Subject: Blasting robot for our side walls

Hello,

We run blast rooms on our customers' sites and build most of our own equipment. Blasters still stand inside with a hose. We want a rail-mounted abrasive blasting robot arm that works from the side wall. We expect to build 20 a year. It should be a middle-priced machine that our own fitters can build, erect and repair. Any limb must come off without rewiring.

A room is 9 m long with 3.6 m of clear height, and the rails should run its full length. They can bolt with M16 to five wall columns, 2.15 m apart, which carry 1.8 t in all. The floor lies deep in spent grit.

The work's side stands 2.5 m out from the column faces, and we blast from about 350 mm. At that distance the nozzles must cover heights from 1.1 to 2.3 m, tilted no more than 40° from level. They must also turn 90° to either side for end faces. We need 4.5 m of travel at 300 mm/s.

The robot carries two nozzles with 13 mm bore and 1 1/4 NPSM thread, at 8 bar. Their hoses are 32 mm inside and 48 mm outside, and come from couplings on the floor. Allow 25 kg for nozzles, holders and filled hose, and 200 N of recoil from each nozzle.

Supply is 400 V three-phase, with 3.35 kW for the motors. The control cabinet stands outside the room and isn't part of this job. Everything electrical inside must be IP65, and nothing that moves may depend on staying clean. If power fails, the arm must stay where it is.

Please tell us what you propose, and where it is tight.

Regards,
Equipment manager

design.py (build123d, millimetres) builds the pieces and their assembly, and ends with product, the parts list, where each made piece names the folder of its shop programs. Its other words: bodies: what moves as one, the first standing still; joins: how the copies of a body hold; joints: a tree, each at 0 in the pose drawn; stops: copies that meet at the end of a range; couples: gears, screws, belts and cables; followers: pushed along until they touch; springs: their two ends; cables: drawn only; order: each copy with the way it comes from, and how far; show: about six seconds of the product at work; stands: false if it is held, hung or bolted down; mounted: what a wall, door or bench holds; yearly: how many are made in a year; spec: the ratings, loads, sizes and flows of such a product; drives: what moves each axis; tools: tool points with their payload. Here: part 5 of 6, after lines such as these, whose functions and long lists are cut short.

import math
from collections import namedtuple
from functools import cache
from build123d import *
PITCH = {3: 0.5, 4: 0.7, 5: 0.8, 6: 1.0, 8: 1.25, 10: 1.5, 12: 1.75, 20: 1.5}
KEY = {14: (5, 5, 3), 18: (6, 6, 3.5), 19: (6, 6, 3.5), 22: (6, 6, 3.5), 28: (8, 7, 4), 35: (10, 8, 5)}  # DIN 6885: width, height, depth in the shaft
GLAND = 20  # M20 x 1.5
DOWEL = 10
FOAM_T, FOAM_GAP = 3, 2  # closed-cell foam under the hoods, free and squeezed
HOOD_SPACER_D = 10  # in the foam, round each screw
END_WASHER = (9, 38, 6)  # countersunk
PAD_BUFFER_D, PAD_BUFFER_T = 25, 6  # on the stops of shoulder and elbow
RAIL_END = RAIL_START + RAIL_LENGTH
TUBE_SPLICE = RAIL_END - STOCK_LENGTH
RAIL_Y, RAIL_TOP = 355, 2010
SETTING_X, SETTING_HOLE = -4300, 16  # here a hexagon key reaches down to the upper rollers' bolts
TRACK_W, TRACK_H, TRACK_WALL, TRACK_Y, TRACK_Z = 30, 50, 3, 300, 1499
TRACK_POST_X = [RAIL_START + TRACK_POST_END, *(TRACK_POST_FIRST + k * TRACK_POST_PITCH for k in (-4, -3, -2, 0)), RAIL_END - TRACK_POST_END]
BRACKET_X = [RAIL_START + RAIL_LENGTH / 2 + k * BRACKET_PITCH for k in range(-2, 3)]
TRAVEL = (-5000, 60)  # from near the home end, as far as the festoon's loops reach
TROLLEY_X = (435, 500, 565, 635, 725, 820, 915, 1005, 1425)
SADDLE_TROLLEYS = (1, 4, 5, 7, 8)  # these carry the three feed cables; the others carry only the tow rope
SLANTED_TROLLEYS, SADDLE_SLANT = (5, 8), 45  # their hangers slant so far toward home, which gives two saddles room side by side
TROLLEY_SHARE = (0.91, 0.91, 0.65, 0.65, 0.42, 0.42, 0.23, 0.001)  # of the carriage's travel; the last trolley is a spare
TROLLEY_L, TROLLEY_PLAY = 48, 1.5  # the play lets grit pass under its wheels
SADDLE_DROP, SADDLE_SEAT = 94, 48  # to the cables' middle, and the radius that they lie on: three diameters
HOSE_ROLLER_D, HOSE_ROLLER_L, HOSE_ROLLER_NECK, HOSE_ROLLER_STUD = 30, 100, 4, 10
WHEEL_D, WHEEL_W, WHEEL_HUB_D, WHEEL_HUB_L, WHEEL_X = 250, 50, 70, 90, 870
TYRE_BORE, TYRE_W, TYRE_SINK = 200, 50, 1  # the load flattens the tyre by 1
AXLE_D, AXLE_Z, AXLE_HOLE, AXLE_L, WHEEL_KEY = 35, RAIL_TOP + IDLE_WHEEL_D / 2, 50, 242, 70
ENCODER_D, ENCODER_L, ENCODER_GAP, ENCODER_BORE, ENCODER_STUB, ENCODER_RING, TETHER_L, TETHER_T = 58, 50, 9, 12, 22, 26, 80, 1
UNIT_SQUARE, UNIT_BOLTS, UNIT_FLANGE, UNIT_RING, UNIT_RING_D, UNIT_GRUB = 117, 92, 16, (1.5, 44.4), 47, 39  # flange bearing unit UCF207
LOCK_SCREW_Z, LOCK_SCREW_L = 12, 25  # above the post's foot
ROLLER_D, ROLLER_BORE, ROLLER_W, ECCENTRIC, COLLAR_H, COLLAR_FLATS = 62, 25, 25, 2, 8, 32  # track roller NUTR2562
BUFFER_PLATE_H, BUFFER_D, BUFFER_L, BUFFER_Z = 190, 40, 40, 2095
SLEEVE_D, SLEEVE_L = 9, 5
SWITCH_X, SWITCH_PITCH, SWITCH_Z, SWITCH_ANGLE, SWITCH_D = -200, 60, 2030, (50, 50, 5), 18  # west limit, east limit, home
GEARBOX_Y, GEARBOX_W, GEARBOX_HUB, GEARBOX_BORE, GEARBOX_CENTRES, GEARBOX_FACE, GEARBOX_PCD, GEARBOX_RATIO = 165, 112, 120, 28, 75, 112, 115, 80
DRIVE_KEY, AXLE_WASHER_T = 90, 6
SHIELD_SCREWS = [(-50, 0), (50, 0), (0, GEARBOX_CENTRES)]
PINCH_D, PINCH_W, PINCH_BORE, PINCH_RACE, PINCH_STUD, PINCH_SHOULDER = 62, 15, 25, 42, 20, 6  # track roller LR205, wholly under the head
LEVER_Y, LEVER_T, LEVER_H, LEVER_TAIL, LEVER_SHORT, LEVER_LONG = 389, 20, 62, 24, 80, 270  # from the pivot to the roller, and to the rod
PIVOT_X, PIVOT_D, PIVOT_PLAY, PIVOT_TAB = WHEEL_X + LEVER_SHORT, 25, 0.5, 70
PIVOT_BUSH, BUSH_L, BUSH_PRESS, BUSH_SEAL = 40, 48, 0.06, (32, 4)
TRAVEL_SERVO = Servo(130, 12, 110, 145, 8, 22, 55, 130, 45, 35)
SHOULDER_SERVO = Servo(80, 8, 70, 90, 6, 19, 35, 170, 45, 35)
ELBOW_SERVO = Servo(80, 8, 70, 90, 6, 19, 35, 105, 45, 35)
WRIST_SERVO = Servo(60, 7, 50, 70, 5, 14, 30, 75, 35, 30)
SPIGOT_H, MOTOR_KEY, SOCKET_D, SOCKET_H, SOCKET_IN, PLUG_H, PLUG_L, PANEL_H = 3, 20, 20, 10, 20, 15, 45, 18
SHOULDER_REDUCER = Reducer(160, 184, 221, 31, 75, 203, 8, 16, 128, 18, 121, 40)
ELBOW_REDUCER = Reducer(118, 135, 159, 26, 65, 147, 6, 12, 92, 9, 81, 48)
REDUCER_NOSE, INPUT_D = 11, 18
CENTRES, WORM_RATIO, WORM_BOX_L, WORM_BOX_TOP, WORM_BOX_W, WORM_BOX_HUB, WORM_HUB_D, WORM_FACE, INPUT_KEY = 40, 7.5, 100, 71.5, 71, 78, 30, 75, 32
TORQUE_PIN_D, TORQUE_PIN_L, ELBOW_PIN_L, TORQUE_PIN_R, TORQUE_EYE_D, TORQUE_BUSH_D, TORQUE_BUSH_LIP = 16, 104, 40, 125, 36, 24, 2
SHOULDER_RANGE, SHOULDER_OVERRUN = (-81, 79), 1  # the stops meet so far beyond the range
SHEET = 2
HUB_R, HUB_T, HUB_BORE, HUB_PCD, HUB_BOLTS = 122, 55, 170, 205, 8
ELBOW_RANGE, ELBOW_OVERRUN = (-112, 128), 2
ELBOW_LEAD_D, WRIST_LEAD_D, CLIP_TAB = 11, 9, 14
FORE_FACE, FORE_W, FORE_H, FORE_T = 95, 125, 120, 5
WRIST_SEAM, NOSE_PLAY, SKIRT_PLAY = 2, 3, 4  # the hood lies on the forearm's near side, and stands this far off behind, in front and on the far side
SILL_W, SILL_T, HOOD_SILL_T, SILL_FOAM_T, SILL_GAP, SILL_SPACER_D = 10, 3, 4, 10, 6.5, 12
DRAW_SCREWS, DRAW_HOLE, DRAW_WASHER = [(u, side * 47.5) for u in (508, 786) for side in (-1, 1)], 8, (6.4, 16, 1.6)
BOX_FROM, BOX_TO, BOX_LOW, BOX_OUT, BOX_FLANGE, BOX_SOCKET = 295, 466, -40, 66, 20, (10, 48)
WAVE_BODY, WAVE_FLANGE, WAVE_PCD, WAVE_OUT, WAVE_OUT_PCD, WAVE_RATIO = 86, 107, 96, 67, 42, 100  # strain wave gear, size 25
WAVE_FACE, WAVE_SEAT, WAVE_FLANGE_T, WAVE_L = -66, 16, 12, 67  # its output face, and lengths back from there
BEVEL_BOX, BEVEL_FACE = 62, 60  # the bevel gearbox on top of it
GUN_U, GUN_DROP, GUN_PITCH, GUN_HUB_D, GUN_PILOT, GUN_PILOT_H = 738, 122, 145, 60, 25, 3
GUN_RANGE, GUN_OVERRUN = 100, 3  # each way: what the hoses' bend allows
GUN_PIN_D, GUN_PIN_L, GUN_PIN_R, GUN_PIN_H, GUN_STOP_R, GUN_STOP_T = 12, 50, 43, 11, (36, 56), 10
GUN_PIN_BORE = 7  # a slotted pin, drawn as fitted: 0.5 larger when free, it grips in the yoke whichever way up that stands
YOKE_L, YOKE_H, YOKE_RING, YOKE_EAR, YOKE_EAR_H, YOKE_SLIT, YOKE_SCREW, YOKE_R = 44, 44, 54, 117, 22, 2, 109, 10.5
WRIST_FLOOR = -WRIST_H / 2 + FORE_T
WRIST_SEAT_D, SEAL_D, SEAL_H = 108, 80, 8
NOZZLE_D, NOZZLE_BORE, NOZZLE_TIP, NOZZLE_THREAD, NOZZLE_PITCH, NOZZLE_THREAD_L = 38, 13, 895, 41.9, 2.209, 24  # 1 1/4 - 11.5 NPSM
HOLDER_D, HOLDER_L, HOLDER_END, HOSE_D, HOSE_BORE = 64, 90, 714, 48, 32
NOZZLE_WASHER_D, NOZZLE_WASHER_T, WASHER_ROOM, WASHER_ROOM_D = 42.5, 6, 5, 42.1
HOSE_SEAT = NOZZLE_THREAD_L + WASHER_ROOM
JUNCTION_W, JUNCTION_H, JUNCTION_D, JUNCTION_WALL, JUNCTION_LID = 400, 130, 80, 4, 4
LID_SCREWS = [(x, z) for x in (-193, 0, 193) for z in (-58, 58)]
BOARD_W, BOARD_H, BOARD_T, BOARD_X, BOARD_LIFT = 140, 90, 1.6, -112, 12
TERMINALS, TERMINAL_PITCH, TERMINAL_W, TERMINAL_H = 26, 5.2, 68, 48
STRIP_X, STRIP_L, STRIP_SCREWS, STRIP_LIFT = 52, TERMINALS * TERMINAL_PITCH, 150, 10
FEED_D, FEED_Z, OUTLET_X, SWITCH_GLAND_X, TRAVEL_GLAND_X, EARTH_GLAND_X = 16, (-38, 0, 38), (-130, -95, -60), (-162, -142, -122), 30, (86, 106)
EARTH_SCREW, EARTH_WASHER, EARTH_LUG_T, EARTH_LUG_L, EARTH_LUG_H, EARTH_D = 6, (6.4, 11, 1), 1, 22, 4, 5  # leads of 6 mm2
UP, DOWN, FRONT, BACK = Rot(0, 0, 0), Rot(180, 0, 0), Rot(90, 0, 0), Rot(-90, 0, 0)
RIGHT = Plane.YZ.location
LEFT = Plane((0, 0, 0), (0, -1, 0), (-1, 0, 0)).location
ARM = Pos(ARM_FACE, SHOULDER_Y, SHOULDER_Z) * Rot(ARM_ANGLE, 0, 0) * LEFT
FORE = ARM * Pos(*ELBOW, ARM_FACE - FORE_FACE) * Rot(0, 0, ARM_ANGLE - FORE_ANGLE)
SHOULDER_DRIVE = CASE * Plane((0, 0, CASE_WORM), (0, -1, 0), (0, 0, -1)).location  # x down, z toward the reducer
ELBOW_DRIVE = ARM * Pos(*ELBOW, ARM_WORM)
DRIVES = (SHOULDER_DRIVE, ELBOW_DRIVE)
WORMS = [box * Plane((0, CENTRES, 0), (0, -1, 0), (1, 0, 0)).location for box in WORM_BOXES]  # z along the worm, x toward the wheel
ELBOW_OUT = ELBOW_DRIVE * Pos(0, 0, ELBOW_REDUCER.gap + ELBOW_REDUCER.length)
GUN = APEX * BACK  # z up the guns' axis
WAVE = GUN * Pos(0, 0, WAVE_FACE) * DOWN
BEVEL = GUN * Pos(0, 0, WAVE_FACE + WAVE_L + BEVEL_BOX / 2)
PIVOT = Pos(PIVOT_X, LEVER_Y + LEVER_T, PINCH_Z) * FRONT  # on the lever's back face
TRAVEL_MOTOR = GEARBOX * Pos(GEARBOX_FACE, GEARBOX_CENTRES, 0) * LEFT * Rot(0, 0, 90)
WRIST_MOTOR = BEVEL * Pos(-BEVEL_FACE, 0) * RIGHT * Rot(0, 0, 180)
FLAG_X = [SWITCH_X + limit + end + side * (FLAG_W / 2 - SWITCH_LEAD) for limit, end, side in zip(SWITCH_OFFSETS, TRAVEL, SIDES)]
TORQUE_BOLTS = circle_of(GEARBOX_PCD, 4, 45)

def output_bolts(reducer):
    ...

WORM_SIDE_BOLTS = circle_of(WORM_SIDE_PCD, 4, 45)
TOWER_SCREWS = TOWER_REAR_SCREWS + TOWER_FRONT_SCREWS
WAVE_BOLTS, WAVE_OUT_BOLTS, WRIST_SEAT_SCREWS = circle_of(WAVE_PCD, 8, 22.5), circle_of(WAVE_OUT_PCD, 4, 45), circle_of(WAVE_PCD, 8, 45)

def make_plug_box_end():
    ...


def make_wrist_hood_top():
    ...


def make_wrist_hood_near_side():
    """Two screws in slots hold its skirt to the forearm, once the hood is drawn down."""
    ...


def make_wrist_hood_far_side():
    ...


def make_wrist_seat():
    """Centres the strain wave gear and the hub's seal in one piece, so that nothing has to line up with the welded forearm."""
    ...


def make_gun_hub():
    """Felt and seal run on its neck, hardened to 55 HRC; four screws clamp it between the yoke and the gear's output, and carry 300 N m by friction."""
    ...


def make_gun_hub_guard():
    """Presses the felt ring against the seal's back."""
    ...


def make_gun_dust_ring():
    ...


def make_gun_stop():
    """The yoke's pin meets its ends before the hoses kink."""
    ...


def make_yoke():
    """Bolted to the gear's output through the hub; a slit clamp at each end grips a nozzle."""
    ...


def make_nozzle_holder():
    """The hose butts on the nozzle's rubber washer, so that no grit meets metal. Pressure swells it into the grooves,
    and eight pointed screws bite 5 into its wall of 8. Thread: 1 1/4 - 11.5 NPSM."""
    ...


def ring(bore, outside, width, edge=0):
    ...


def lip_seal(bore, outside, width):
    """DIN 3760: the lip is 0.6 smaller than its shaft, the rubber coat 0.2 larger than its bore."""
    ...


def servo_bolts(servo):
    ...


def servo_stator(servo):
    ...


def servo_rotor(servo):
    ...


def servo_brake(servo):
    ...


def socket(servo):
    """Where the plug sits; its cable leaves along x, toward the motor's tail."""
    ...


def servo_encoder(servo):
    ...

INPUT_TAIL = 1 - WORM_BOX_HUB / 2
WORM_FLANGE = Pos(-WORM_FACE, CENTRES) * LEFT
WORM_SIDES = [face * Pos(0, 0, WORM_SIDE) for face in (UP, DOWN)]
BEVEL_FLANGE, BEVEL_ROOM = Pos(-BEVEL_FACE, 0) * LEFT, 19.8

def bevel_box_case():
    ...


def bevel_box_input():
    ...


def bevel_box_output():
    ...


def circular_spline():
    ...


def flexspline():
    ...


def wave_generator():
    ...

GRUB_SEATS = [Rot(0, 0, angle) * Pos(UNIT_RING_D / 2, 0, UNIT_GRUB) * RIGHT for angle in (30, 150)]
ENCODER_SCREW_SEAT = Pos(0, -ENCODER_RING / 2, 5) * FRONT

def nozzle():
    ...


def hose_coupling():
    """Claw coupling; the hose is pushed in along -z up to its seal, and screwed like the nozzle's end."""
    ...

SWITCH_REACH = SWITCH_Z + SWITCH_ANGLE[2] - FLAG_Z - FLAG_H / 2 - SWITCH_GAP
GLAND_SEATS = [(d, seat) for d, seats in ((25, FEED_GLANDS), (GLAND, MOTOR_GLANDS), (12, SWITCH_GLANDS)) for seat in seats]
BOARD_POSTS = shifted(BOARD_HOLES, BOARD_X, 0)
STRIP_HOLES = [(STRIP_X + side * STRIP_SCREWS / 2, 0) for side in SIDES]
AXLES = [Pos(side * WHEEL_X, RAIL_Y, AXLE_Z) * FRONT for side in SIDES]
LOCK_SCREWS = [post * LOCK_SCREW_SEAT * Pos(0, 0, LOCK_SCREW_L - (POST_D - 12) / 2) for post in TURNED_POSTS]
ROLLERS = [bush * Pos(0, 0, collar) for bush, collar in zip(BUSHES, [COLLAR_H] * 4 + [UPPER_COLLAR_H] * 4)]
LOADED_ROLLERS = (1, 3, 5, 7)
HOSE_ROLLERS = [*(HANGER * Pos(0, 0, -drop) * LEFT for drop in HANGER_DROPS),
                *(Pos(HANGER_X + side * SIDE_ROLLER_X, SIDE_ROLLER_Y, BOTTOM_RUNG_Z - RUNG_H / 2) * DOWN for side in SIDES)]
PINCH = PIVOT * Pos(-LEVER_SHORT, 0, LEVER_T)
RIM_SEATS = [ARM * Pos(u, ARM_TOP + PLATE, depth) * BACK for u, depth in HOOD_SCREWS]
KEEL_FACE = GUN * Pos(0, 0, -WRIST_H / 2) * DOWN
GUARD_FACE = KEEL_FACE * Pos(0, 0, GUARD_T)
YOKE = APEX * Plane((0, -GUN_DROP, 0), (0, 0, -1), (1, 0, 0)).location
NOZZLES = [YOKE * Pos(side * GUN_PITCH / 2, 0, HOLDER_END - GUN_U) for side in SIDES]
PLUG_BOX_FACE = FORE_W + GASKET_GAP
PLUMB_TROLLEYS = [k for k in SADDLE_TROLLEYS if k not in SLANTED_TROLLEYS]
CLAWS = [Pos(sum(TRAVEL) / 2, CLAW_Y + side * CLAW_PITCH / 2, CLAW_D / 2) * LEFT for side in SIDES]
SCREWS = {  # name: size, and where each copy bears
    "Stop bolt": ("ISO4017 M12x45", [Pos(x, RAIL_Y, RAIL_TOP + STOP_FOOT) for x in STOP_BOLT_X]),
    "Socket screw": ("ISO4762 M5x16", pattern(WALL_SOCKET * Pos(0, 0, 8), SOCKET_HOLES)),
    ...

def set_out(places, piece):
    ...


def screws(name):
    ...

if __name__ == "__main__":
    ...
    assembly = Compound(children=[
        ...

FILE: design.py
        *set_out([FORE * Pos(0, w, PLUG_BOX_FACE) * FRONT for w in (FORE_H / 2, BOX_LOW + SHEET)], make_plug_box_end()),  # Plug box end
        *screws("Plug box screw"),  # Plug box screw
        FORE * make_wrist_hood_top(),  # Wrist hood top-1
        FORE * Pos(0, 0, -SHEET) * make_wrist_hood_near_side(),  # Wrist hood near side-1
        FORE * Pos(0, 0, FORE_W + SKIRT_PLAY) * make_wrist_hood_far_side(),  # Wrist hood far side-1
        *screws("Wrist hood screw"),  # Wrist hood screw
        WRIST_MOTOR * servo_stator(WRIST_SERVO),  # Wrist stator-1
        WRIST_MOTOR * servo_rotor(WRIST_SERVO),  # Wrist rotor-1
        WRIST_MOTOR * servo_brake(WRIST_SERVO),  # Wrist brake-1
        WRIST_MOTOR * servo_encoder(WRIST_SERVO),  # Wrist encoder-1
        *screws("Wrist motor screw"),  # Wrist motor screw
        BEVEL * bevel_box_case(),  # Bevel gearbox case-1
        BEVEL * LEFT * bevel_box_input(),  # Bevel gearbox input-1
        BEVEL * DOWN * bevel_box_output(),  # Bevel gearbox output-1
        *screws("Bevel gearbox screw"),  # Bevel gearbox screw
        WAVE * circular_spline(),  # Circular spline-1
        WAVE * flexspline(),  # Flexspline-1
        WAVE * wave_generator(),  # Wave generator-1
        *screws("Wrist reducer screw"),  # Wrist reducer screw
        GUN * Pos(0, 0, WRIST_FLOOR) * make_wrist_seat(),  # Wrist seat-1
        *screws("Wrist seat screw"),  # Wrist seat screw
        GUN * Pos(0, 0, WRIST_FLOOR + SEAL_H) * DOWN * lip_seal(GUN_HUB_D, SEAL_D, SEAL_H),  # Gun hub seal-1
        GUN * Pos(0, 0, WRIST_FLOOR) * DOWN * make_gun_dust_ring(),  # Gun dust ring-1
        KEEL_FACE * make_gun_hub_guard(),  # Gun hub guard-1
        GUARD_FACE * make_gun_stop(),  # Gun stop-1
        *screws("Gun stop screw"),  # Gun stop screw
        WAVE * make_gun_hub(),  # Gun hub-1
        YOKE * make_yoke(),  # Yoke-1
        YOKE * Pos(GUN_PIN_R, YOKE_H / 2 + GUN_PIN_H - GUN_PIN_L) * BACK * ring(GUN_PIN_BORE, GUN_PIN_D, GUN_PIN_L, 1),  # Gun pin-1
        *screws("Yoke screw"),  # Yoke screw
        *screws("Clamp screw"),  # Clamp screw
        *set_out(NOZZLES, nozzle()),  # Nozzle
        *set_out(NOZZLES, make_nozzle_holder()),  # Nozzle holder
        *set_out([holder * Pos(0, 0, -HOSE_SEAT) for holder in NOZZLES], ring(HOSE_BORE, NOZZLE_WASHER_D, NOZZLE_WASHER_T)),  # Nozzle washer
        *screws("Hose screw"),  # Hose screw
        *set_out(CLAWS, hose_coupling()),  # Hose coupling
    ])


# ================================================================ the product
def copies(name, first, last=None):
    """Copies 1 to first, or first to last."""
    return [f"{name}-{k}" for k in (range(first, last + 1) if last else range(1, first + 1))]


def named(*names):
    """Copies by name: a screw's name gives all its copies, any other bare name its only one."""
    out = []
    for name in names:
        if not isinstance(name, str):
            out += named(*name)
        elif name in SCREWS:
            out += copies(name, len(SCREWS[name][1]))
        else:
            out.append(name if name[-1].isdigit() or name[0] == "@" else f"{name}-1")
    return out


def point(frame, *xyz):
    return [round(v, 3) for v in (frame * Pos(*xyz or (0, 0, 0))).position]


def way(frame, x=0, y=0, z=0):
    return [round(v, 6) for v in (frame * Pos(x, y, z)).position - frame.position]


def made(material, finish, *names, **more):
    return {name: {"folder": name.lower().replace(" ", "_"), "material": material, "finish": finish, **more} for name in names}


def bought(what, finish, grams, **more):
    return {"bought": what, "finish": finish, "grams": grams, **more}


def thread(d, length, face, points=((0, 0),), male=False, pitch=None):
    return [{"male": male, "d": d, "pitch": pitch or PITCH[d], "from": point(face, *p, 0), "to": point(face, *p, -length)} for p in points]


def servo_pieces(axis, servo, what, grams):
    return {f"{axis} stator": bought(what, "black paint", 0.5 * grams), f"{axis} rotor": bought(what, "steel", 0.22 * grams),
            f"{axis} brake": bought(what, "dark grey paint", 0.2 * grams),
            f"{axis} encoder": bought(what, "#a02020 plastic", 0.08 * grams, threads=thread(SOCKET_D, 8, socket(servo), male=True, pitch=1))}


def reducer_pieces(axis, reducer, what, grams):
    return {f"{axis} reducer case": bought(what, "blackened steel", 0.28 * grams),
            f"{axis} reducer output": bought(what, "steel", 0.685 * grams, threads=thread(8, 18, UP, output_bolts(reducer))),
            f"{axis} reducer input": bought(what, "steel", 0.035 * grams, threads=thread(8, 18, Pos(0, 0, INPUT_TAIL) * DOWN)),
            f"{axis} seal": bought(f"double-lip shaft seal {reducer.output} x {reducer.output + 10} x 8", "black rubber", 30, material="rubber NBR")}


def gland_piece(d, grams):
    return bought(f"cable gland M{d} x 1.5, IP68, nickel-plated brass", "nickel", grams, threads=thread(d, 8, UP, male=True, pitch=1.5))


def key_piece(d, length):
    width, height, _ = KEY[d]
    return bought(f"parallel key DIN 6885 A {width} x {height} x {length}", "steel", round(width * height * length * 0.0075))


S235, S355, DC01, SHAFT_STEEL = "mild steel S235", "structural steel S355", "steel DC01", "alloy steel 42CrMo4"
ORANGE, GREY, LIGHT_GREY, MILL_SCALE = "#f28406 paint", "#4d5259 paint", "#8e9094 paint", "#78828c steel"
SPRAYED_OVER = ("Flange bolt", "Unit bolt", "Pad bolt", "Elbow cover bolt", "Wrist hood screw", "Arm hood screw", "Shoulder hood screw",
                "Shoulder cover screw", "Plug box screw", "Hatch screw", "Seat plug", "Mount screw", "Hub screw")
TRAVEL_GEARBOX = f"worm gearbox size {GEARBOX_CENTRES}, {GEARBOX_RATIO}:1, hollow shaft {GEARBOX_BORE}, front face tapped to order"
ARM_GEARBOX = f"worm gearbox NMRV 040, {WORM_RATIO}:1, 28 N m at 2800 rpm, sealed, in oil, hollow shaft {INPUT_D}, with flange for an {ELBOW_SERVO.square} servo"
BEVEL_GEARBOX = f"sealed spiral bevel gearbox size {BEVEL_BOX}, 1:1, 8 N m, for motor flange {WRIST_SERVO.square}"
PINCH_BEARING, CABLE_CLEAT = "track roller bearing LR205, crowned, sealed", f"cable cleat for three cables of {FEED_D}, with raised base"
WAVE_GEAR = f"strain wave gearhead size 25, {WAVE_RATIO}:1, 87 N m, with cross-roller bearing"
FLANGE_UNIT, TRACK_ROLLER = "flange bearing unit UCF207, sealed, with set screws", "track roller bearing NUTR2562, sealed"
HOSE_ROLLER = f"guide roller {HOSE_ROLLER_D} x {HOSE_ROLLER_L}, polyurethane covered, on sealed bearings and an M{HOSE_ROLLER_STUD} stud"
FESTOON_TROLLEY = f"festoon trolley for {TRACK_H} x {TRACK_W} track with a clamp for a tow rope; five have a saddle of {2 * SADDLE_SEAT} for round cables"
DRIVE_WHEEL = f"drive wheel {WHEEL_D} x {TYRE_W}, polyurethane 92 Shore A on cast iron, keyed bore {AXLE_D}, 1000 kg"
POSITION_ENCODER = f"multi-turn absolute encoder {ENCODER_D}, blind hollow shaft {ENCODER_BORE}, with tether, 24 V, IP67"
ENCLOSURE = f"die-cast aluminium enclosure {JUNCTION_W} x {JUNCTION_H} x {JUNCTION_D} with outside feet, IP66"
SERVO = "servo motor {} with 24 V brake {} N m, thermal protector and multi-turn absolute encoder, IP65"
CYCLOID = "cycloidal reducer {}:1, {} N m, sealed and greased, with angular-contact main bearings and input shaft"

pieces = {
    **made(S235, GREY, "Rail beam", "Rail beam extension", "Upper rail", "Upper rail extension", "Wall plate", "Rail strut", "Rail stub", "Upper wall plate",
           "Upper rail stub", "Track post", "Track lug", "Switch flag", "Socket plate", "Rail beam cap", "Upper rail cap"),
    **made(S355, GREY, "Rail web", "Rail web extension", "Rail head", "Rail head extension", "Rail head end", "Guide channel", "Guide channel extension", "End stop"),
    **made(S235, LIGHT_GREY, "Festoon track", "Festoon track extension"),
    **made(S235, ORANGE, "Upright", "Upright cap", "Middle rung", "Bottom rung", "Top rung", "Top rung cap", "Top stub", "Top gusset", "Beam stub", "Gusset",
           "Flange plate", "Roller pad", "Roller plate", "Hose hanger", "Cable bar", "Beam front", "Beam back", "Beam lid", "Beam floor", "Beam end", "Roller post",
           "Post web", "Buffer plate", "Lifting plate", "Switch bracket", "Torque arm", "Torque post", "Shoulder wrap", "Shoulder cheek", "Shoulder deck",
           "Elbow wrap", "Arm floor", "Arm rim", "Elbow roof", "Forearm floor", "Forearm roof", "Forearm bulkhead", "Trolley pusher", "Encoder post",
           "Wheel hatch", "Shield rest", "Shoulder cover", "Shoulder hood foot", "Shoulder hood flange", "Forearm nose", "Wrist sill", "Wrist hood sill", "Nose cover"),
    **made(S355, ORANGE, "Column", "Mount plate", "Shoulder seat", "Hub ring", "Hub neck", "Arm near cheek", "Arm far cheek", "Arm root plate", "Elbow seat", "Elbow lug",
           "Forearm near side", "Forearm far side", "Forearm root plate", "Shoulder stop", "Elbow stop", "Lever pivot"),
    **made(DC01, ORANGE, "Shoulder hood near side", "Shoulder hood far side", "Shoulder hood front", "Shoulder hood back", "Hub cover", "Arm hood side",
           "Arm hood top", "Elbow cover", "Plug box", "Plug box end", "Wrist hood top", "Wrist hood near side", "Wrist hood far side"),
    **made(S235, MILL_SCALE, "Shield", "Shield lid", "Shield boss"),
    **made(S235, "zinc steel", "Scraper strip", "Wheel spacer", "Spring seat", "Worm torque arm", "Gun hub guard"),
    **made(S355, "zinc steel", "Wrist seat", "Yoke", "Gun stop", "Hook disc", "Pinch lever"),
    **made("steel C45", "zinc steel", "Eccentric bush", "Pinch roller stud"),
    **made("steel C45", ORANGE, "Upper eccentric bush"),
    **made("phosphor bronze", "bronze", "Lever bush"),
    **made("steel C45", "blackened steel", "Wheel", "Output disc", "Torque pin", "Elbow torque pin"),
    **made(SHAFT_STEEL, "blackened steel", "Idle axle", "Drive axle", "Gun hub"),
    **made("spring steel", "blackened steel", "Pinch spring"),
    **made("aluminium 6061-T6", "aluminium", "Nozzle holder", threads=thread(NOZZLE_THREAD, NOZZLE_THREAD_L, UP, pitch=NOZZLE_PITCH)),
    **made("rubber NBR", "black rubber", "Scraper", "Plug box gasket", "Shoulder cover gasket", "Elbow cover gasket"),
    **made("foam", "black foam", "Shoulder hood gasket", "Shoulder side gasket", "Arm hood gasket", "Wrist hood gasket"),
    **made("felt", "#b86a1c felt", "Shoulder dust ring", "Elbow dust ring", "Gun dust ring"),
    **made("FR4", "green", "Junction board"),
    **{name: {"bought": size, **({"finish": ORANGE} if name in SPRAYED_OVER else {})} for name, (size, _) in SCREWS.items()},
    **servo_pieces("Travel", TRAVEL_SERVO, SERVO.format("1 kW, 4.8 N m, 2000 rpm, flange 130,", 10), 8200),
    **servo_pieces("Shoulder", SHOULDER_SERVO, SERVO.format("1.2 kW, 4 N m, 3000 rpm, flange 80,", 4), 4900),
    **servo_pieces("Elbow", ELBOW_SERVO, SERVO.format("750 W, 2.4 N m, 3000 rpm (4500 at most), flange 80,", 3.2), 3500),
    **servo_pieces("Wrist", WRIST_SERVO, SERVO.format("400 W, 1.27 N m, 3000 rpm, flange 60,", 1.5), 1800),

    **reducer_pieces("Shoulder", SHOULDER_REDUCER, CYCLOID.format(SHOULDER_REDUCER.ratio, 1225), 14500),
    **reducer_pieces("Elbow", ELBOW_REDUCER, CYCLOID.format(ELBOW_REDUCER.ratio, 412), 6700),
    "Travel gearbox case": bought(TRAVEL_GEARBOX, "#2f5f9e paint", 5500, threads=[
        *thread(8, 12, Pos(GEARBOX_FACE, GEARBOX_CENTRES, 0) * RIGHT, servo_bolts(TRAVEL_SERVO)), *thread(8, 14, Pos(0, 0, GEARBOX_W / 2), SHIELD_SCREWS),
        *thread(8, 14, Pos(0, 0, -GEARBOX_W / 2) * DOWN, TORQUE_BOLTS)]),
    "Travel gearbox output": bought(TRAVEL_GEARBOX, "bronze", 2700),
    "Travel gearbox input": bought(TRAVEL_GEARBOX, "steel", 800),
    "Circular spline": bought(WAVE_GEAR, "blackened steel", 1350, threads=thread(5, 12, Pos(0, 0, -WAVE_L) * DOWN, servo_bolts(WRIST_SERVO))),
    "Flexspline": bought(WAVE_GEAR, "steel", 420, threads=thread(8, 14, UP, WAVE_OUT_BOLTS)),
    "Wave generator": bought(WAVE_GEAR, "steel", 230),
    "Arm gearbox case": bought(ARM_GEARBOX, "#2f5f9e paint", 1300, threads=[
        *thread(6, 12, WORM_FLANGE, servo_bolts(ELBOW_SERVO)), *(one for side in WORM_SIDES for one in thread(6, 8, side, WORM_SIDE_BOLTS))]),
    "Arm gearbox output": bought(ARM_GEARBOX, "bronze", 580),
    "Arm gearbox input": bought(ARM_GEARBOX, "steel", 420),
    "Arm gearbox bush": bought(f"rubber collar bush {TORQUE_PIN_D} x {TORQUE_BUSH_D + 1}, 80 Shore A", "black rubber", 4, material="rubber NBR"),
    "Bevel gearbox case": bought(BEVEL_GEARBOX, "aluminium", 520, threads=thread(5, 10, BEVEL_FLANGE, servo_bolts(WRIST_SERVO))),
    "Bevel gearbox input": bought(BEVEL_GEARBOX, "steel", 190),
    "Bevel gearbox output": bought(BEVEL_GEARBOX, "steel", 190),
    "Pinch roller": bought(PINCH_BEARING, "steel", 160),
    "Pinch roller inner ring": bought(PINCH_BEARING, "steel", 80),
    "Lever seal": bought("sealing ring G {} x {} x {}".format(PIVOT_D, *BUSH_SEAL), "black rubber", 2, material="rubber NBR"),
    **{name: {"bought": "ISO4032 M8"} for name in ("Rod nut", "Tie rod nut")},
    "Rod washer": {"bought": "ISO7089 M8"},
    "Sealing washer": bought("bonded sealing washer 8.4 x 16 x 1.6", "zinc steel", 2),
    "Axle bearing housing": bought(FLANGE_UNIT, ORANGE, 1150),
    "Axle bearing cap": bought("closed end cover for flange unit UCF207, pressed steel", ORANGE, 65),
    "Roller lock screw": bought(f"hexagon lock screw M8 x {LOCK_SCREW_L} with brass tip", ORANGE, 15, threads=thread(8, LOCK_SCREW_L - 2, UP, male=True)),
    "Axle bearing inner ring": bought(FLANGE_UNIT, "steel", 250, threads=[one for seat in GRUB_SEATS for one in thread(8, (UNIT_RING_D - AXLE_D) / 2, seat)]),
    "Drive wheel centre": bought(DRIVE_WHEEL, "grey paint", 7800, material="cast iron"),
    "Drive wheel tyre": bought(DRIVE_WHEEL, "#8a5a22 rubber", 1250, material="TPU"),
    "Position encoder case": bought(POSITION_ENCODER, "aluminium", 300),
    "Position encoder hub": bought(POSITION_ENCODER, "steel", 50, threads=thread(4, (ENCODER_RING - ENCODER_BORE) / 2, ENCODER_SCREW_SEAT)),
    "Guide roller": bought(TRACK_ROLLER, "steel", 310),
    "Guide roller inner ring": bought(TRACK_ROLLER, "steel", 140),
    "Hose roller": bought(HOSE_ROLLER, "black plastic", 130),
    "Hose roller stud": bought(HOSE_ROLLER, "zinc steel", 170, threads=thread(HOSE_ROLLER_STUD, HOSE_ROLLER_STUD, UP, male=True)),
    "Gun hub seal": bought(f"double-lip shaft seal {GUN_HUB_D} x {SEAL_D} x {SEAL_H}", "black rubber", 18, material="rubber NBR"),
    "Wheel key": key_piece(AXLE_D, WHEEL_KEY),
    "Drive key": key_piece(GEARBOX_BORE, DRIVE_KEY),
    "Input key": key_piece(INPUT_D, INPUT_KEY),
    "Gun pin": bought(f"slotted pin ISO 8752 {GUN_PIN_D} x {GUN_PIN_L}, heavy duty, hardened", "blackened steel", 28),
    "Roller washer": bought("hardened washer DIN 6340 13 x 35 x 5", "blackened steel", 32),
    "Axle washer": bought("shaft end washer 11 x 40 x 6", "zinc steel", 55),
    "End washer": bought("countersunk shaft end washer {} x {} x {}".format(*END_WASHER), "zinc steel", 47),
    "Hood spacer": bought(f"steel spacer 5.3 x {HOOD_SPACER_D} x {FOAM_GAP}", "zinc steel", 0.9),
    "Sill spacer": bought(f"steel spacer 6.4 x {SILL_SPACER_D} x {SILL_GAP}", "zinc steel", 4),
    "Draw screw washer": bought("bonded sealing washer {} x {} x {}".format(*DRAW_WASHER), "zinc steel", 2),
    "Scraper sleeve": bought(f"steel spacer 6.4 x {SLEEVE_D} x {SLEEVE_L}", "zinc steel", 1.2),
    "Nozzle washer": bought(f"nozzle washer {HOSE_BORE} x {NOZZLE_WASHER_D} x {NOZZLE_WASHER_T}", "black rubber", 4, material="rubber NR"),
    "Mount dowel": {"bought": f"ISO2338 {DOWEL}x30"},
    "Buffer": bought(f"rubber buffer {BUFFER_D} x {BUFFER_L} with M8 stud", "black rubber", 80, material="rubber NR", threads=thread(8, 10, UP, male=True)),
    "Stop buffer": bought(f"polyurethane stop buffer {PAD_BUFFER_D} x {PAD_BUFFER_T}, 92 Shore A, with M6 stud", "black rubber", 12, material="TPU",
                          threads=thread(6, 7, UP, male=True)),
    "Track plug": bought(f"ribbed insert for tube {TRACK_H} x {TRACK_W} x {TRACK_WALL}", "black plastic", 10, material="HDPE"),
    "Hole plug": bought(f"ribbed blanking plug for a hole of {SETTING_HOLE}", "black plastic", 2, material="LDPE"),
    "Cable trolley": bought(FESTOON_TROLLEY, "zinc steel", 320),
    "Saddle hanger": bought(FESTOON_TROLLEY, "zinc steel", 90),
    "Slanted saddle hanger": bought(FESTOON_TROLLEY, "zinc steel", 90),
    "Cable saddle": bought(FESTOON_TROLLEY, "black plastic", 40, material="PA6"),
    "Nozzle": bought(f"long venturi blast nozzle, boron carbide in an aluminium jacket, bore {NOZZLE_BORE}, 1 1/4 NPSM, 11 bar", "aluminium", 520,
                     threads=thread(NOZZLE_THREAD, NOZZLE_THREAD_L, UP, male=True, pitch=NOZZLE_PITCH)),
    "Hose coupling": bought(f"claw coupling for blast hose {HOSE_BORE} x {HOSE_D}, with seal and safety pin", "aluminium", 480, material="aluminium A356"),
    "Travel switch": bought("inductive proximity switch M18, 24 V PNP, IP67, for home and limits", "nickel", 70, threads=thread(SWITCH_D, SWITCH_REACH, UP, male=True, pitch=1)),
    "Switch nut": bought("lock nut M18 x 1", "nickel", 7, threads=thread(SWITCH_D, 4, DOWN, pitch=1)),
    "Motor plug": bought("keyed angled hybrid servo plug, 630 V 14 A, IP67", "nickel", 90, threads=thread(SOCKET_D, 8, UP, pitch=1)),
    "Panel socket": bought("keyed hybrid servo panel socket, 630 V 14 A, IP67", "nickel", 55,
                           threads=[*thread(GLAND, 8, UP, male=True), *thread(SOCKET_D, 8, Pos(0, 0, PANEL_H), male=True, pitch=1)]),
    "Cable clip": bought(f"cushioned P-clip for cable {WRIST_LEAD_D}", "zinc steel", 6),
    "Wide cable clip": bought(f"cushioned P-clip for cable {ELBOW_LEAD_D}", "zinc steel", 7),
    "Earth washer": bought("serrated washer DIN 6798 A 6.4", "zinc steel", 0.5),
    "Earth lug": bought(f"ring terminal M{EARTH_SCREW} for 6 mm2, tinned copper", "tin", 3, material="copper"),
    "Cleat base": bought(CABLE_CLEAT, "black plastic", 130, material="PA6-GF30"),
    "Cleat cap": bought(CABLE_CLEAT, "black plastic", 45, material="PA6-GF30"),
    "Wall socket": bought("heavy-duty connector, 46 poles, 500 V 16 A, in its IP65 housing", "grey paint", 650),
    "Junction box": bought(ENCLOSURE, "grey paint", 1500, material="aluminium A380", threads=[
        *thread(3, 8, Pos(0, 0, BOARD_LIFT), BOARD_POSTS), *thread(4, 8, Pos(0, 0, STRIP_LIFT), STRIP_HOLES), *thread(4, 12, Pos(0, 0, JUNCTION_D), LID_SCREWS),
        *(one for d, seat in GLAND_SEATS for one in thread(d, JUNCTION_WALL, seat, pitch=1.5))]),
    "Junction lid": bought(f"die-cast aluminium lid with gasket, {JUNCTION_W} x {JUNCTION_H}, IP66", "grey paint", 560, material="aluminium A380"),
    "Terminal strip": bought(f"{TERMINALS} double-deck terminals on DIN rail, 500 V 24 A, five of them for earths and screens", "grey plastic", 420),
    "Feed gland": gland_piece(25, 55),
    "Motor gland": gland_piece(GLAND, 35),
    "Switch gland": gland_piece(12, 12),
    "Socket nut": bought("lock nut M20 x 1.5", "nickel", 8, threads=thread(GLAND, 5, DOWN)),
}


# ---------------------------------------------------------------- weldments: each piece, the way it comes from, and what it is welded to (MAG fillets)
EAST, WEST, NORTH, SOUTH, ABOVE, BELOW = [1, 0, 0], [-1, 0, 0], [0, 1, 0], [0, -1, 0], [0, 0, 1], [0, 0, -1]
ENDS = (WEST, EAST)
ARM_IN, ARM_UP = way(ARM, x=-1), way(ARM, y=1)
SHOULDER_TAIL, ELBOW_TAIL = (way(worm, z=-1) for worm in WORMS)
FORE_OUT, FORE_IN, FORE_UP, FORE_DOWN = way(FORE, x=1), way(FORE, x=-1), way(FORE, y=1), way(FORE, y=-1)


def tube_at(name, x):
    """The length of a rail's tube that lies at x."""
    return name if x > TUBE_SPLICE else f"{name} extension"


# The rails' splices are welded on site, and dressed flush where wheels and rollers pass.
WELDMENTS = {
    "main rail": [
        ("Rail beam", None), ("Rail beam extension", WEST, "Rail beam"),
        ("Rail web", ABOVE, "Rail beam"), ("Rail web extension", ABOVE, "Rail beam extension", "Rail beam"),
        ("Rail head", ABOVE, "Rail web", "Rail web extension"), ("Rail head extension", ABOVE, "Rail web extension"), ("Rail head end", ABOVE, "Rail web"),
        ("Rail beam cap-1", WEST, "Rail beam extension"), ("Rail beam cap-2", EAST, "Rail beam"),
        *((f"Switch flag-{k}", NORTH, tube_at("Rail beam", x)) for k, x in enumerate(FLAG_X, 1)),
        *(row for k, x in enumerate(BRACKET_X, 1) for row in (
            (f"Rail strut-{k}", BELOW, tube_at("Rail beam", x)), (f"Rail stub-{k}", NORTH, tube_at("Rail beam", x)),
            (f"Wall plate-{k}", NORTH, f"Rail strut-{k}", f"Rail stub-{k}"))),
        *(row for k, x in enumerate(TRACK_POST_X, 1) for row in ((f"Track post-{k}", BELOW, tube_at("Rail beam", x)), (f"Track lug-{k}", SOUTH, f"Track post-{k}"))),
        ("Festoon track", SOUTH, *(f"Track lug-{k}" for k, x in enumerate(TRACK_POST_X, 1) if x > TUBE_SPLICE)),
        ("Festoon track extension", SOUTH, "Festoon track", *(f"Track lug-{k}" for k, x in enumerate(TRACK_POST_X, 1) if x < TUBE_SPLICE)),
        ("Socket plate", EAST, "Festoon track")],
    "upper rail": [
        ("Upper rail", None), ("Upper rail extension", WEST, "Upper rail"),
        ("Guide channel", BELOW, "Upper rail"), ("Guide channel extension", BELOW, "Upper rail extension", "Upper rail"),
        ("Upper rail cap-1", WEST, "Upper rail extension"), ("Upper rail cap-2", EAST, "Upper rail"),
        *(row for k, x in enumerate(BRACKET_X, 1) for row in (
            (f"Upper rail stub-{k}", NORTH, tube_at("Upper rail", x)), (f"Upper wall plate-{k}", NORTH, f"Upper rail stub-{k}")))],
    "ladder frame": [
        ("Upright-1", None), ("Middle rung", EAST, "Upright-1"), ("Bottom rung", EAST, "Upright-1"), ("Upright-2", EAST, "Middle rung", "Bottom rung"),
        ("Column", SOUTH, "Middle rung", "Bottom rung"), ("Cable bar", NORTH, "Column"), ("Hose hanger", BELOW, "Bottom rung"),
        ("Trolley pusher", NORTH, "Bottom rung"),
        *((f"{stub}-{k}", NORTH, f"Upright-{k}") for stub in ("Top stub", "Beam stub") for k in (1, 2)),
        ("Top rung", NORTH, *copies("Top stub", 2)),
        *(row for k in (1, 2) for row in (
            (f"Upright cap-{k}", BELOW, f"Upright-{k}"), (f"Upright cap-{k + 2}", ABOVE, f"Upright-{k}"), (f"Top rung cap-{k}", ENDS[k - 1], "Top rung"),
            (f"Top gusset-{k}", NORTH, f"Upright-{k}", f"Top stub-{k}", "Top rung"), (f"Roller pad-{k}", ABOVE, "Top rung"),
            (f"Flange plate-{k}", NORTH, f"Beam stub-{k}"), (f"Gusset-{k}", ABOVE, f"Beam stub-{k}", f"Flange plate-{k}"),
            (f"Gusset-{k + 2}", BELOW, f"Beam stub-{k}", f"Flange plate-{k}")))],
    "travel beam": [
        ("Beam front", None), ("Beam floor", NORTH, "Beam front"), ("Beam back", NORTH, "Beam floor"),
        *((f"Beam end-{k}", ENDS[k - 1], "Beam front", "Beam back") for k in (1, 2)),
        *((f"{name}-{k}", ENDS[k > 2], to) for k in range(1, 5) for name, to in (("Post web", f"Beam end-{(k + 1) // 2}"), ("Roller post", f"Post web-{k}"))),
        *((f"Buffer plate-{k}", ENDS[k - 1], *copies("Roller post", 2 * k - 1, 2 * k)) for k in (1, 2)),
        *((f"Nose cover-{k}", ABOVE, f"Beam end-{k}", f"Buffer plate-{k}", *copies("Post web", 2 * k - 1, 2 * k)) for k in (1, 2)),
        ("Beam lid", ABOVE, "Beam front", "Beam back", *copies("Beam end", 2)),
        ("Lifting plate", ABOVE, "Beam lid"), *((gusset, ABOVE, "Beam lid", "Lifting plate") for gusset in copies("Gusset", 5, 6)),
        ("Switch bracket", NORTH, "Beam back"), ("Torque post", SOUTH, "Beam front"), ("Encoder post", NORTH, "Beam back"),
        ("Lever pivot", NORTH, "Beam back"), ("Shield rest-1", SOUTH, "Beam front"), ("Shield rest-2", ABOVE, "Roller post-3")],
    "shield": [
        ("Shield", None), *((spacer, NORTH, "Shield") for spacer in copies("Shield boss", 3)), ("Shield lid-1", BELOW, "Shield"), ("Shield lid-2", ABOVE, "Shield")],
    "shoulder case": [
        ("Shoulder seat", None), ("Shoulder wrap", WEST, "Shoulder seat"), ("Shoulder deck", WEST, "Shoulder seat", "Shoulder wrap"),
        ("Shoulder cheek", WEST, "Shoulder wrap", "Shoulder deck"), ("Mount plate", NORTH, "Shoulder seat", "Shoulder wrap", "Shoulder deck", "Shoulder cheek"),
        *((stop, EAST, "Shoulder seat") for stop in copies("Shoulder stop", 2))],
    "shoulder hood": [
        ("Shoulder hood far side", None), ("Shoulder hood back", EAST, "Shoulder hood far side"), ("Shoulder hood front", EAST, "Shoulder hood far side", "Shoulder hood back"),
        ("Shoulder hood flange", EAST, "Shoulder hood back", "Shoulder hood front"),
        ("Shoulder hood foot", BELOW, "Shoulder hood back", "Shoulder hood front", "Shoulder hood flange", "Shoulder hood far side")],
    "upper arm box": [
        ("Arm near cheek", None), ("Arm root plate", WEST, "Arm near cheek"), ("Arm floor", WEST, "Arm near cheek", "Arm root plate"),
        ("Elbow wrap", WEST, "Arm near cheek", "Arm floor"), ("Arm far cheek", WEST, "Arm root plate", "Arm floor"),
        ("Elbow seat", WEST, "Elbow wrap", "Arm floor", "Arm far cheek"), ("Elbow stop", WEST, "Elbow seat"),
        ("Arm rim", ARM_UP, "Arm near cheek", "Arm far cheek", "Arm root plate", "Elbow seat", "Elbow wrap"),
        ("Hub neck", ARM_IN, "Arm near cheek", "Arm root plate"), ("Hub ring", ARM_IN, "Hub neck")],
    "arm hood": [
        ("Elbow roof", None), ("Arm hood top", ARM_UP, "Elbow roof"), ("Arm hood side-1", EAST, "Arm hood top", "Elbow roof"), ("Arm hood side-2", WEST, "Arm hood top", "Elbow roof")],
    "forearm box": [
        ("Forearm near side", None), ("Forearm root plate", WEST, "Forearm near side"), ("Forearm floor", WEST, "Forearm near side", "Forearm root plate"),
        *((wall, WEST, "Forearm near side", "Forearm floor") for wall in (*copies("Forearm bulkhead", 2), "Forearm nose")),
        ("Forearm far side", WEST, "Forearm root plate", "Forearm floor", *copies("Forearm bulkhead", 2), "Forearm nose"),
        ("Forearm roof", FORE_UP, "Forearm near side", "Forearm far side", "Forearm root plate", "Forearm bulkhead"),
        ("Wrist sill-1", FORE_UP, "Forearm near side", "Forearm far side", "Forearm bulkhead", "Forearm nose"),
        ("Elbow lug", WEST, "Forearm far side")],
    "plug box": [("Plug box", None), ("Plug box end-1", FORE_UP, "Plug box"), ("Plug box end-2", FORE_DOWN, "Plug box")],
    "wrist hood": [
        ("Wrist hood top", None), ("Wrist hood near side", EAST, "Wrist hood top"), ("Wrist hood far side", WEST, "Wrist hood top"),
        ("Wrist hood sill", FORE_DOWN, "Wrist hood top", "Wrist hood near side", "Wrist hood far side")],
}


def welded(*weldments):
    return named([row[0] for name in weldments for row in WELDMENTS[name]])


def joined(how, *pairs):
    return [[*named(a, b), how] for a, b in pairs]


def motor(axis):
    return [f"{axis} {part}" for part in ("stator", "rotor", "brake", "encoder")]


ARM_AXES = ((1, "Shoulder"), (2, "Elbow"))
# The reducers' flanges and the wrist seat are bedded in liquid sealant, which is not drawn
joins = [
    *joined("weld", *((piece, to) for rows in WELDMENTS.values() for piece, _, *others in rows for to in others)),
    *joined("clamp", ("Nozzle-1", "Yoke"), ("Nozzle-2", "Yoke")),
    *joined("glue", ("Shoulder dust ring", "Shoulder seat"), ("Elbow dust ring", "Elbow lug"), ("Hub cover", "Output disc"),  # the cover is bedded in sealant
            ("Shoulder hood gasket", "Shoulder deck"), ("Shoulder side gasket", "Shoulder hood flange"),
            ("Arm hood gasket", "Arm rim"), ("Wrist hood gasket", "Wrist sill-1")),  # self-adhesive
    *joined("press", *((dowel, "Column") for dowel in copies("Mount dowel", 2)),
            *(pair for k, axis in ARM_AXES for pair in ((f"{axis} seal", f"{axis} reducer case"), (f"Nozzle washer-{k}", f"Nozzle holder-{k}"),
                                                       (f"Arm gearbox bush-{k}", f"Worm torque arm-{k}"))),
            ("Gun hub seal", "Wrist seat"), ("Gun pin", "Yoke"), ("Lever bush", "Pinch lever"), ("Track plug", "Festoon track extension"),
            *((plug, "Upper rail extension") for plug in copies("Hole plug", 2)),
            *((seal, "Lever bush") for seal in copies("Lever seal", 2)),
            ("Axle bearing cap-1", "Axle bearing housing-1"), ("Axle bearing cap-2", "Axle bearing housing-4")),
]


# ---------------------------------------------------------------- bodies and joints
def drive_fixed(k, axis):
    return [f"Arm gearbox case-{k}", f"Arm gearbox bush-{k}", f"Worm torque arm-{k}", *(copies(name, 4 * k - 3, 4 * k) for name in ("Motor screw", "Worm torque arm screw")),
            copies("Stop buffer", 2 * k - 1, 2 * k), f"Motor plug-{k + 1}", f"Panel socket-{k}", f"Motor plug-{k + 4}", copies("Seat plug", 2 * k - 1, 2 * k),
            [f"{axis} {part}" for part in ("stator", "brake", "encoder", "reducer case", "seal", "reducer screw", "cover", "cover gasket")]]


EARTH_PARTS = ("Earth washer", "Earth lug", "Earth screw")


def earth_points(first, last):
    return [copies(name, first, last) for name in EARTH_PARTS]


def trolley_parts(k):
    carried = (("Saddle hanger", PLUMB_TROLLEYS), ("Slanted saddle hanger", SLANTED_TROLLEYS), ("Cable saddle", SADDLE_TROLLEYS))
    return [f"Cable trolley-{k}", *(f"{name}-{trolleys.index(k) + 1}" for name, trolleys in carried if k in trolleys)]


WHEELS = (["Wheel"], ["Drive wheel centre", "Drive wheel tyre"])


def wheel_set(k):
    return [WHEELS[k - 1], f"Wheel key-{k}", copies("Wheel spacer", 2 * k - 1, 2 * k), copies("Axle bearing inner ring", 2 * k - 1, 2 * k),
            copies("Axle set screw", 4 * k - 3, 4 * k)]


TOWER_SPACERS = copies("Hood spacer", len(RIM_SEATS) + 1, len(RIM_SEATS) + len(TOWER_SCREWS))
# The hose couplings lie loose on the floor, but count with the rails
bodies = {
    "rails": named(welded("main rail", "upper rail"), "Track plug", copies("Hole plug", 2)),
    "carriage": named(
        welded("ladder frame", "travel beam", "shield", "shoulder case", "shoulder hood"), drive_fixed(1, "Shoulder"),
        *(copies(name, 2) for name in ("Roller plate", "Buffer", "Scraper", "Scraper strip", "Mount dowel", "Sealing washer", "Axle bearing cap")),
        *(copies(name, 3) for name in ("Travel switch", "Switch nut", "Feed gland")), copies("Switch gland", 7),
        *(copies(name, 4) for name in ("Axle bearing housing", "Hook disc", "Roller washer", "Motor gland", "Scraper sleeve", "Tie rod nut", "Roller lock screw")),
        copies("Eccentric bush", 4), copies("Upper eccentric bush", 4), copies("Guide roller inner ring", 8), "Socket nut-1", "Motor plug-1",
        "Travel gearbox case", "Torque arm", "Travel stator", "Travel brake", "Travel encoder", "Junction box", "Junction lid", "Junction board", "Terminal strip",
        "Shoulder dust ring", "Flange bolt", "Unit bolt", "Pad bolt", "Lower roller bolt", "Upper roller bolt", "Scraper screw", "Torque arm bolt", "Torque post bolt with thread lock",
        "Travel motor screw", "Shield screw", "Box screw", "Board screw", "Strip screw", "Lid screw", "Mount screw", "Shoulder cover screw", "Shoulder hood gasket", "Tie rod",
        "Position encoder case", "Tether screw", "Wheel hatch", "Hatch screw", "Cleat base", "Cleat cap", "Cleat screw", "Shoulder hood screw",
        "Shoulder hood near side", "Shoulder side gasket", TOWER_SPACERS, "Torque pin", "Torque pin screw", copies("Hose roller stud", 4),
        "Wide cable clip-1", "Cable clip-1", copies("Clip screw", 2), earth_points(1, 2), copies("Earth lug", 7, 8),
        "Pinch spring", "Spring seat-1", "End washer-3", "End bolt with thread lock-3"),
    "pinch lever": named("Pinch lever", "Lever bush", "Pinch roller stud", "Pinch roller inner ring", "Pinch rod", "Spring seat-2", "Rod washer", copies("Rod nut", 2),
                         copies("Lever seal", 2), copies("End washer", 4, 5), copies("End bolt with thread lock", 4, 5)),
    "pinch roller": named("Pinch roller"),
    "idle wheel": named(wheel_set(1), "Idle axle", "Position encoder hub", "Encoder set screw"),
    "drive wheel": named(wheel_set(2), "Drive axle", "Drive key", "Travel gearbox output", "Axle washer", "Axle bolt with thread lock"),
    "travel rotor": named("Travel rotor", "Travel gearbox input"),
    **{f"guide roller {k}": [f"Guide roller-{k}"] for k in range(1, 9)},
    **{f"hose roller {k}": [f"Hose roller-{k}"] for k in range(1, len(HOSE_ROLLERS) + 1)},
    **{f"trolley {k}": trolley_parts(k) for k in range(1, len(TROLLEY_X) + 1)},
    "upper arm": named(welded("upper arm box", "arm hood"), drive_fixed(2, "Elbow"), "Shoulder reducer output", "Output disc", "Disc screw", "Hub cover", "Hub screw",
                       "Elbow torque pin", "Elbow torque pin screw", "Wide cable clip-2", copies("Cable clip", 2, 3), copies("Clip screw", 3, 5), earth_points(3, 4),
                       "Arm hood gasket", copies("Hood spacer", len(RIM_SEATS)), "Arm hood screw", "Elbow cover bolt"),
    **{f"{axis.lower()} input": named(f"{axis} reducer input", f"Arm gearbox output-{k}", f"Input key-{k}", f"End washer-{k}", f"End bolt with thread lock-{k}")
       for k, axis in ARM_AXES},
    **{f"{axis.lower()} rotor": named(f"{axis} rotor", f"Arm gearbox input-{k}") for k, axis in ARM_AXES},
    "forearm": named(welded("forearm box", "plug box", "wrist hood"), "Elbow reducer output", "Elbow dust ring", "Lug screw", "Plug box gasket", "Plug box screw",
                     "Wrist hood gasket", "Wrist hood screw", "Wrist stator", "Wrist brake", "Wrist encoder", "Wrist motor screw", "Bevel gearbox case", "Bevel gearbox screw",
                     "Circular spline", "Wrist reducer screw", "Wrist seat", "Wrist seat screw", "Gun hub seal", "Gun stop", "Gun stop screw",
                     "Gun dust ring", "Gun hub guard", copies("Sill spacer", 4), copies("Draw screw washer", 4), "Wrist draw screw",
                     "Motor plug-4", "Panel socket-3", "Socket nut-2", "Motor plug-7", earth_points(5, 5)),
    "wrist rotor": named("Wrist rotor", "Bevel gearbox input"),
    "wrist input": named("Bevel gearbox output", "Wave generator"),
    "guns": named("Flexspline", "Gun hub", "Yoke", "Gun pin", "Yoke screw", "Clamp screw", copies("Nozzle", 2), copies("Nozzle holder", 2), copies("Nozzle washer", 2),
                  copies("Hose screw", 16)),
}


def hinge(name, on, frame, moves=None, **more):
    return {"name": name, "type": "hinge", "on": on, "moves": moves or name, "at": point(frame), "axis": way(frame, z=1), **more}


SPARE_RUN = [TROLLEY_X[-2] + TROLLEY_L - TROLLEY_X[-1], RAIL_END - TROLLEY_L / 2 - TROLLEY_X[-1]]
TROLLEY_RUNS = [*([share * end for end in TRAVEL] for share in TROLLEY_SHARE), SPARE_RUN]
joints = [
    {"name": "travel", "type": "slide", "on": "rails", "moves": "carriage", "at": [0, RAIL_Y, RAIL_TOP], "axis": EAST, "range": list(TRAVEL)},
    # Shoulder, elbow and gun swing meet their stops a little beyond these ranges. Inside them, as on every jointed arm, the controller forbids a zone:
    # no point of forearm and guns may come within 100 of the carriage with its shoulder and hose rollers, of rails, festoon and wall, or of the floor.
    hinge("shoulder", "carriage", ARM * Pos(0, 0, HUB_T), "upper arm", range=list(SHOULDER_RANGE)),
    hinge("elbow", "upper arm", ELBOW_OUT, "forearm", range=list(ELBOW_RANGE)),
    hinge("gun swing", "forearm", GUN * Pos(0, 0, WAVE_FACE), "guns", range=[-GUN_RANGE, GUN_RANGE]),
    hinge("pinch lever", "carriage", PIVOT * Pos(0, 0, LEVER_T / 2), range=[-0.5, 0.5]),  # it follows the head's thickness
    hinge("pinch roller", "pinch lever", PINCH * Pos(0, 0, PINCH_SHOULDER + PINCH_W / 2)),
    hinge("idle wheel", "carriage", AXLES[0]),
    hinge("drive wheel", "carriage", AXLES[1]),
    hinge("travel rotor", "carriage", TRAVEL_MOTOR),
    *(hinge(f"guide roller {k}", "carriage", roller * Pos(0, 0, ROLLER_W / 2)) for k, roller in enumerate(ROLLERS, 1)),
    *(hinge(f"hose roller {k}", "carriage", stud * Pos(0, 0, HOSE_ROLLER_NECK + HOSE_ROLLER_L / 2)) for k, stud in enumerate(HOSE_ROLLERS, 1)),
    *({"name": f"trolley {k}", "type": "slide", "on": "rails", "moves": f"trolley {k}", "at": [x, TRACK_Y, TRACK_Z], "axis": EAST, "range": run}
      for k, (x, run) in enumerate(zip(TROLLEY_X, TROLLEY_RUNS), 1)),
    hinge("shoulder input", "carriage", SHOULDER_DRIVE),
    hinge("shoulder rotor", "carriage", WORMS[0]),
    hinge("elbow input", "upper arm", ELBOW_DRIVE),
    hinge("elbow rotor", "upper arm", WORMS[1]),
    hinge("wrist input", "forearm", BEVEL),
    hinge("wrist rotor", "forearm", WRIST_MOTOR),
]


def couple(follows, drive, *between, **more):
    return {"follows": follows, "drive": drive, "between": named(*between), **more}


couples = [
    couple("idle wheel", "travel", "Wheel-1", "Rail head", friction=True),
    couple("drive wheel", "travel", "Drive wheel tyre", "Rail head", friction=True),
    couple("travel rotor", "drive wheel", "Travel gearbox input", "Travel gearbox output", ratio=GEARBOX_RATIO, unit=True),
    *(couple(f"guide roller {k}", "travel", f"Guide roller-{k}", "Guide channel" if k > 4 else "Rail head", friction=True) for k in LOADED_ROLLERS),
    couple("pinch roller", "travel", "Pinch roller", "Rail head", friction=True),
    # The tow rope draws the trolleys out one by one as its bights go taut, and the pusher pushes them home, each against the next
    *({"follows": f"trolley {k}", "drive": "travel", "ratio": share, "cable": True} for k, share in enumerate(TROLLEY_SHARE, 1)),
    couple("shoulder input", "shoulder", "Shoulder reducer input", "Shoulder reducer output", ratio=-SHOULDER_REDUCER.ratio, unit=True),
    couple("shoulder rotor", "shoulder input", "Arm gearbox input-1", "Arm gearbox output-1", ratio=WORM_RATIO, unit=True),
    couple("elbow input", "elbow", "Elbow reducer input", "Elbow reducer output", ratio=ELBOW_REDUCER.ratio, unit=True),
    couple("elbow rotor", "elbow input", "Arm gearbox input-2", "Arm gearbox output-2", ratio=WORM_RATIO, unit=True),
    couple("wrist input", "gun swing", "Wave generator", "Flexspline", ratio=-WAVE_RATIO, unit=True),
    couple("wrist rotor", "wrist input", "Bevel gearbox input", "Bevel gearbox output", ratio=1, unit=True),
]


# ---------------------------------------------------------------- order of assembly
def put(names, side=None, travel=400, **more):
    return {"put": named(names), **({"from": side, "travel": travel} if side else {}), **more}


def moved(names, *moves):
    return {"put": named(names), "path": [[round(length * v, 3) for v in side] for side, length in moves]}


def group(name, *steps):
    return {"group": name, "steps": list(steps)}


def driven(name, k, travel=20):
    """One copy of a screw, along its own axis."""
    return put(f"{name}-{k}", way(SCREWS[name][1][k - 1], z=1), travel)


def hose_screws(end):
    return [driven("Hose screw", n) for n in range(8 * end - 7, 8 * end + 1)]


def keyed(name, shaft, keys, frame):
    return group(name, put(shaft), put(keys, way(frame, x=1), 30))


def reducer_group(k, axis):
    return group(f"{axis} reducer", put([f"{axis} reducer {part}" for part in ("case", "output", "input")]), put(f"{axis} seal", way(DRIVES[k - 1], z=1), 30),
                 put(f"Input key-{k}", way(DRIVES[k - 1], x=1), 130))


def gearbox_group(k):
    return group(f"gearbox {k}", put([f"Arm gearbox {part}-{k}" for part in ("case", "output", "input")]), put(f"Worm torque arm-{k}", WEST, 30),
                 put(copies("Worm torque arm screw", 4 * k - 3, 4 * k), WEST, 30), put(f"Arm gearbox bush-{k}", way(DRIVES[k - 1], z=-1), 20))


def wheel_steps(k, axle):
    front, back = 2 * k - 1, 2 * k
    return [put(WHEELS[k - 1], (BELOW, ABOVE)[k - 1], 330), put(axle, SOUTH), put(f"Wheel spacer-{front}", SOUTH, 250), put(f"Wheel spacer-{back}", NORTH, 120),
            *(step for n, side in ((front, SOUTH), (back, NORTH)) for step in (
                put([f"Axle bearing housing-{n}", f"Axle bearing inner ring-{n}"], side, 220), put(copies("Unit bolt", 4 * n - 3, 4 * n), side, 220))),
            *(driven("Axle set screw", n, 12) for n in range(4 * k - 3, 4 * k + 1))]


def roller_steps(first, side, bush, keeper, bolt):
    return [put(copies(bush, 4), side, 120),
            *(put([f"Guide roller-{k}", f"Guide roller inner ring-{k}"], side, 120) for k in range(first, first + 4)),
            put(copies(keeper, 4), side, 120), put(bolt, side, 120)]


# Cables and hoses go in before the hoods, lid, cleat and hose screws that close on them; the order leaves them out
order = [
    *(group(name, *(put(piece, side) for piece, side, *_ in rows)) for name, rows in WELDMENTS.items()),
    keyed("idle axle", "Idle axle", "Wheel key-1", AXLES[0]),
    keyed("drive axle", "Drive axle", ["Wheel key-2", "Drive key"], AXLES[1]),
    group("travel drive", put([f"Travel gearbox {part}" for part in ("case", "output", "input")]), put("Torque arm", NORTH, 40), put("Torque arm bolt", NORTH, 40),
          put(motor("Travel"), EAST, 80), put("Travel motor screw", EAST, 250), put("Motor plug-1", ABOVE, 40)),
    group("pinch", put("Pinch lever"), put("Lever bush", NORTH, 60), put("Lever seal-1", NORTH, 20), put("Lever seal-2", SOUTH, 20), put("Pinch roller stud", SOUTH, 60),
          put(["Pinch roller", "Pinch roller inner ring"], SOUTH, 40),
          *(put(f"{name}-{k}", side, 40) for k, side in ((4, SOUTH), (5, NORTH)) for name in ("End washer", "End bolt with thread lock"))),
    group("carriage", put("@travel beam"), put("@pinch", SOUTH, 80), put("End washer-3", SOUTH, 40), put("End bolt with thread lock-3", SOUTH, 40),
          *(put(name, ABOVE) for name in ("Pinch rod", "Spring seat-1", "Pinch spring", "Spring seat-2", "Rod washer", "Rod nut-1", "Rod nut-2")),
          *wheel_steps(1, "@idle axle"), *wheel_steps(2, "@drive axle"), put("Axle bearing cap-1", SOUTH, 40), put("Axle bearing cap-2", NORTH, 40),
          *roller_steps(1, BELOW, "Eccentric bush", "Hook disc", "Lower roller bolt"), *(put(f"Roller lock screw-{k}", way(seat, z=1), 30) for k, seat in enumerate(LOCK_SCREWS, 1)),
          put(["Position encoder case", "Position encoder hub"], NORTH, 40), driven("Encoder set screw", 1, 30), put("Tether screw", NORTH, 30),
          put("@travel drive", SOUTH, 200), put("Torque post bolt with thread lock", SOUTH, 150), put("Axle washer", SOUTH, 40), put("Axle bolt with thread lock", SOUTH, 40),
          put("@shield", SOUTH, 250), put("Shield screw", SOUTH, 60),
          *(put(names, ENDS[k - 1], 80) for k in (1, 2) for names in (
              f"Buffer-{k}", f"Scraper-{k}", copies("Scraper sleeve", 2 * k - 1, 2 * k), f"Scraper strip-{k}", copies("Scraper screw", 2 * k - 1, 2 * k))),
          put(copies("Travel switch", 3), ABOVE), put(copies("Switch nut", 3), BELOW, 80),
          put("@ladder frame", SOUTH), put("Flange bolt", SOUTH, 60), put(copies("Roller plate", 2), ABOVE, 60), put("Pad bolt", ABOVE, 60),
          *roller_steps(5, ABOVE, "Upper eccentric bush", "Roller washer", "Upper roller bolt"),
          *(put([f"Hose roller stud-{k}", f"Hose roller-{k}"], way(stud, z=1), 40) for k, stud in enumerate(HOSE_ROLLERS, 1)),
          put("Junction box", NORTH), put("Box screw", NORTH), put("Junction board", NORTH), put("Board screw", NORTH), put("Terminal strip", NORTH), put("Strip screw", NORTH),
          put(copies("Feed gland", 3), EAST, 25), put([copies("Motor gland", 3), copies("Switch gland", 4, 5)], BELOW, 100),
          put(["Motor gland-4", copies("Switch gland", 3), "Switch gland-7"], ABOVE, 40), put("Switch gland-6", WEST, 40),
          put("Cleat base", NORTH), put("Cleat cap", NORTH), put("Cleat screw", NORTH), *(put(names, NORTH, 40) for names in earth_points(1, 1)),
          put(copies("Earth lug", 7, 8), BELOW, 40)),
    *(reducer_group(k, axis) for k, axis in ARM_AXES),
    *(gearbox_group(k) for k in (1, 2)),
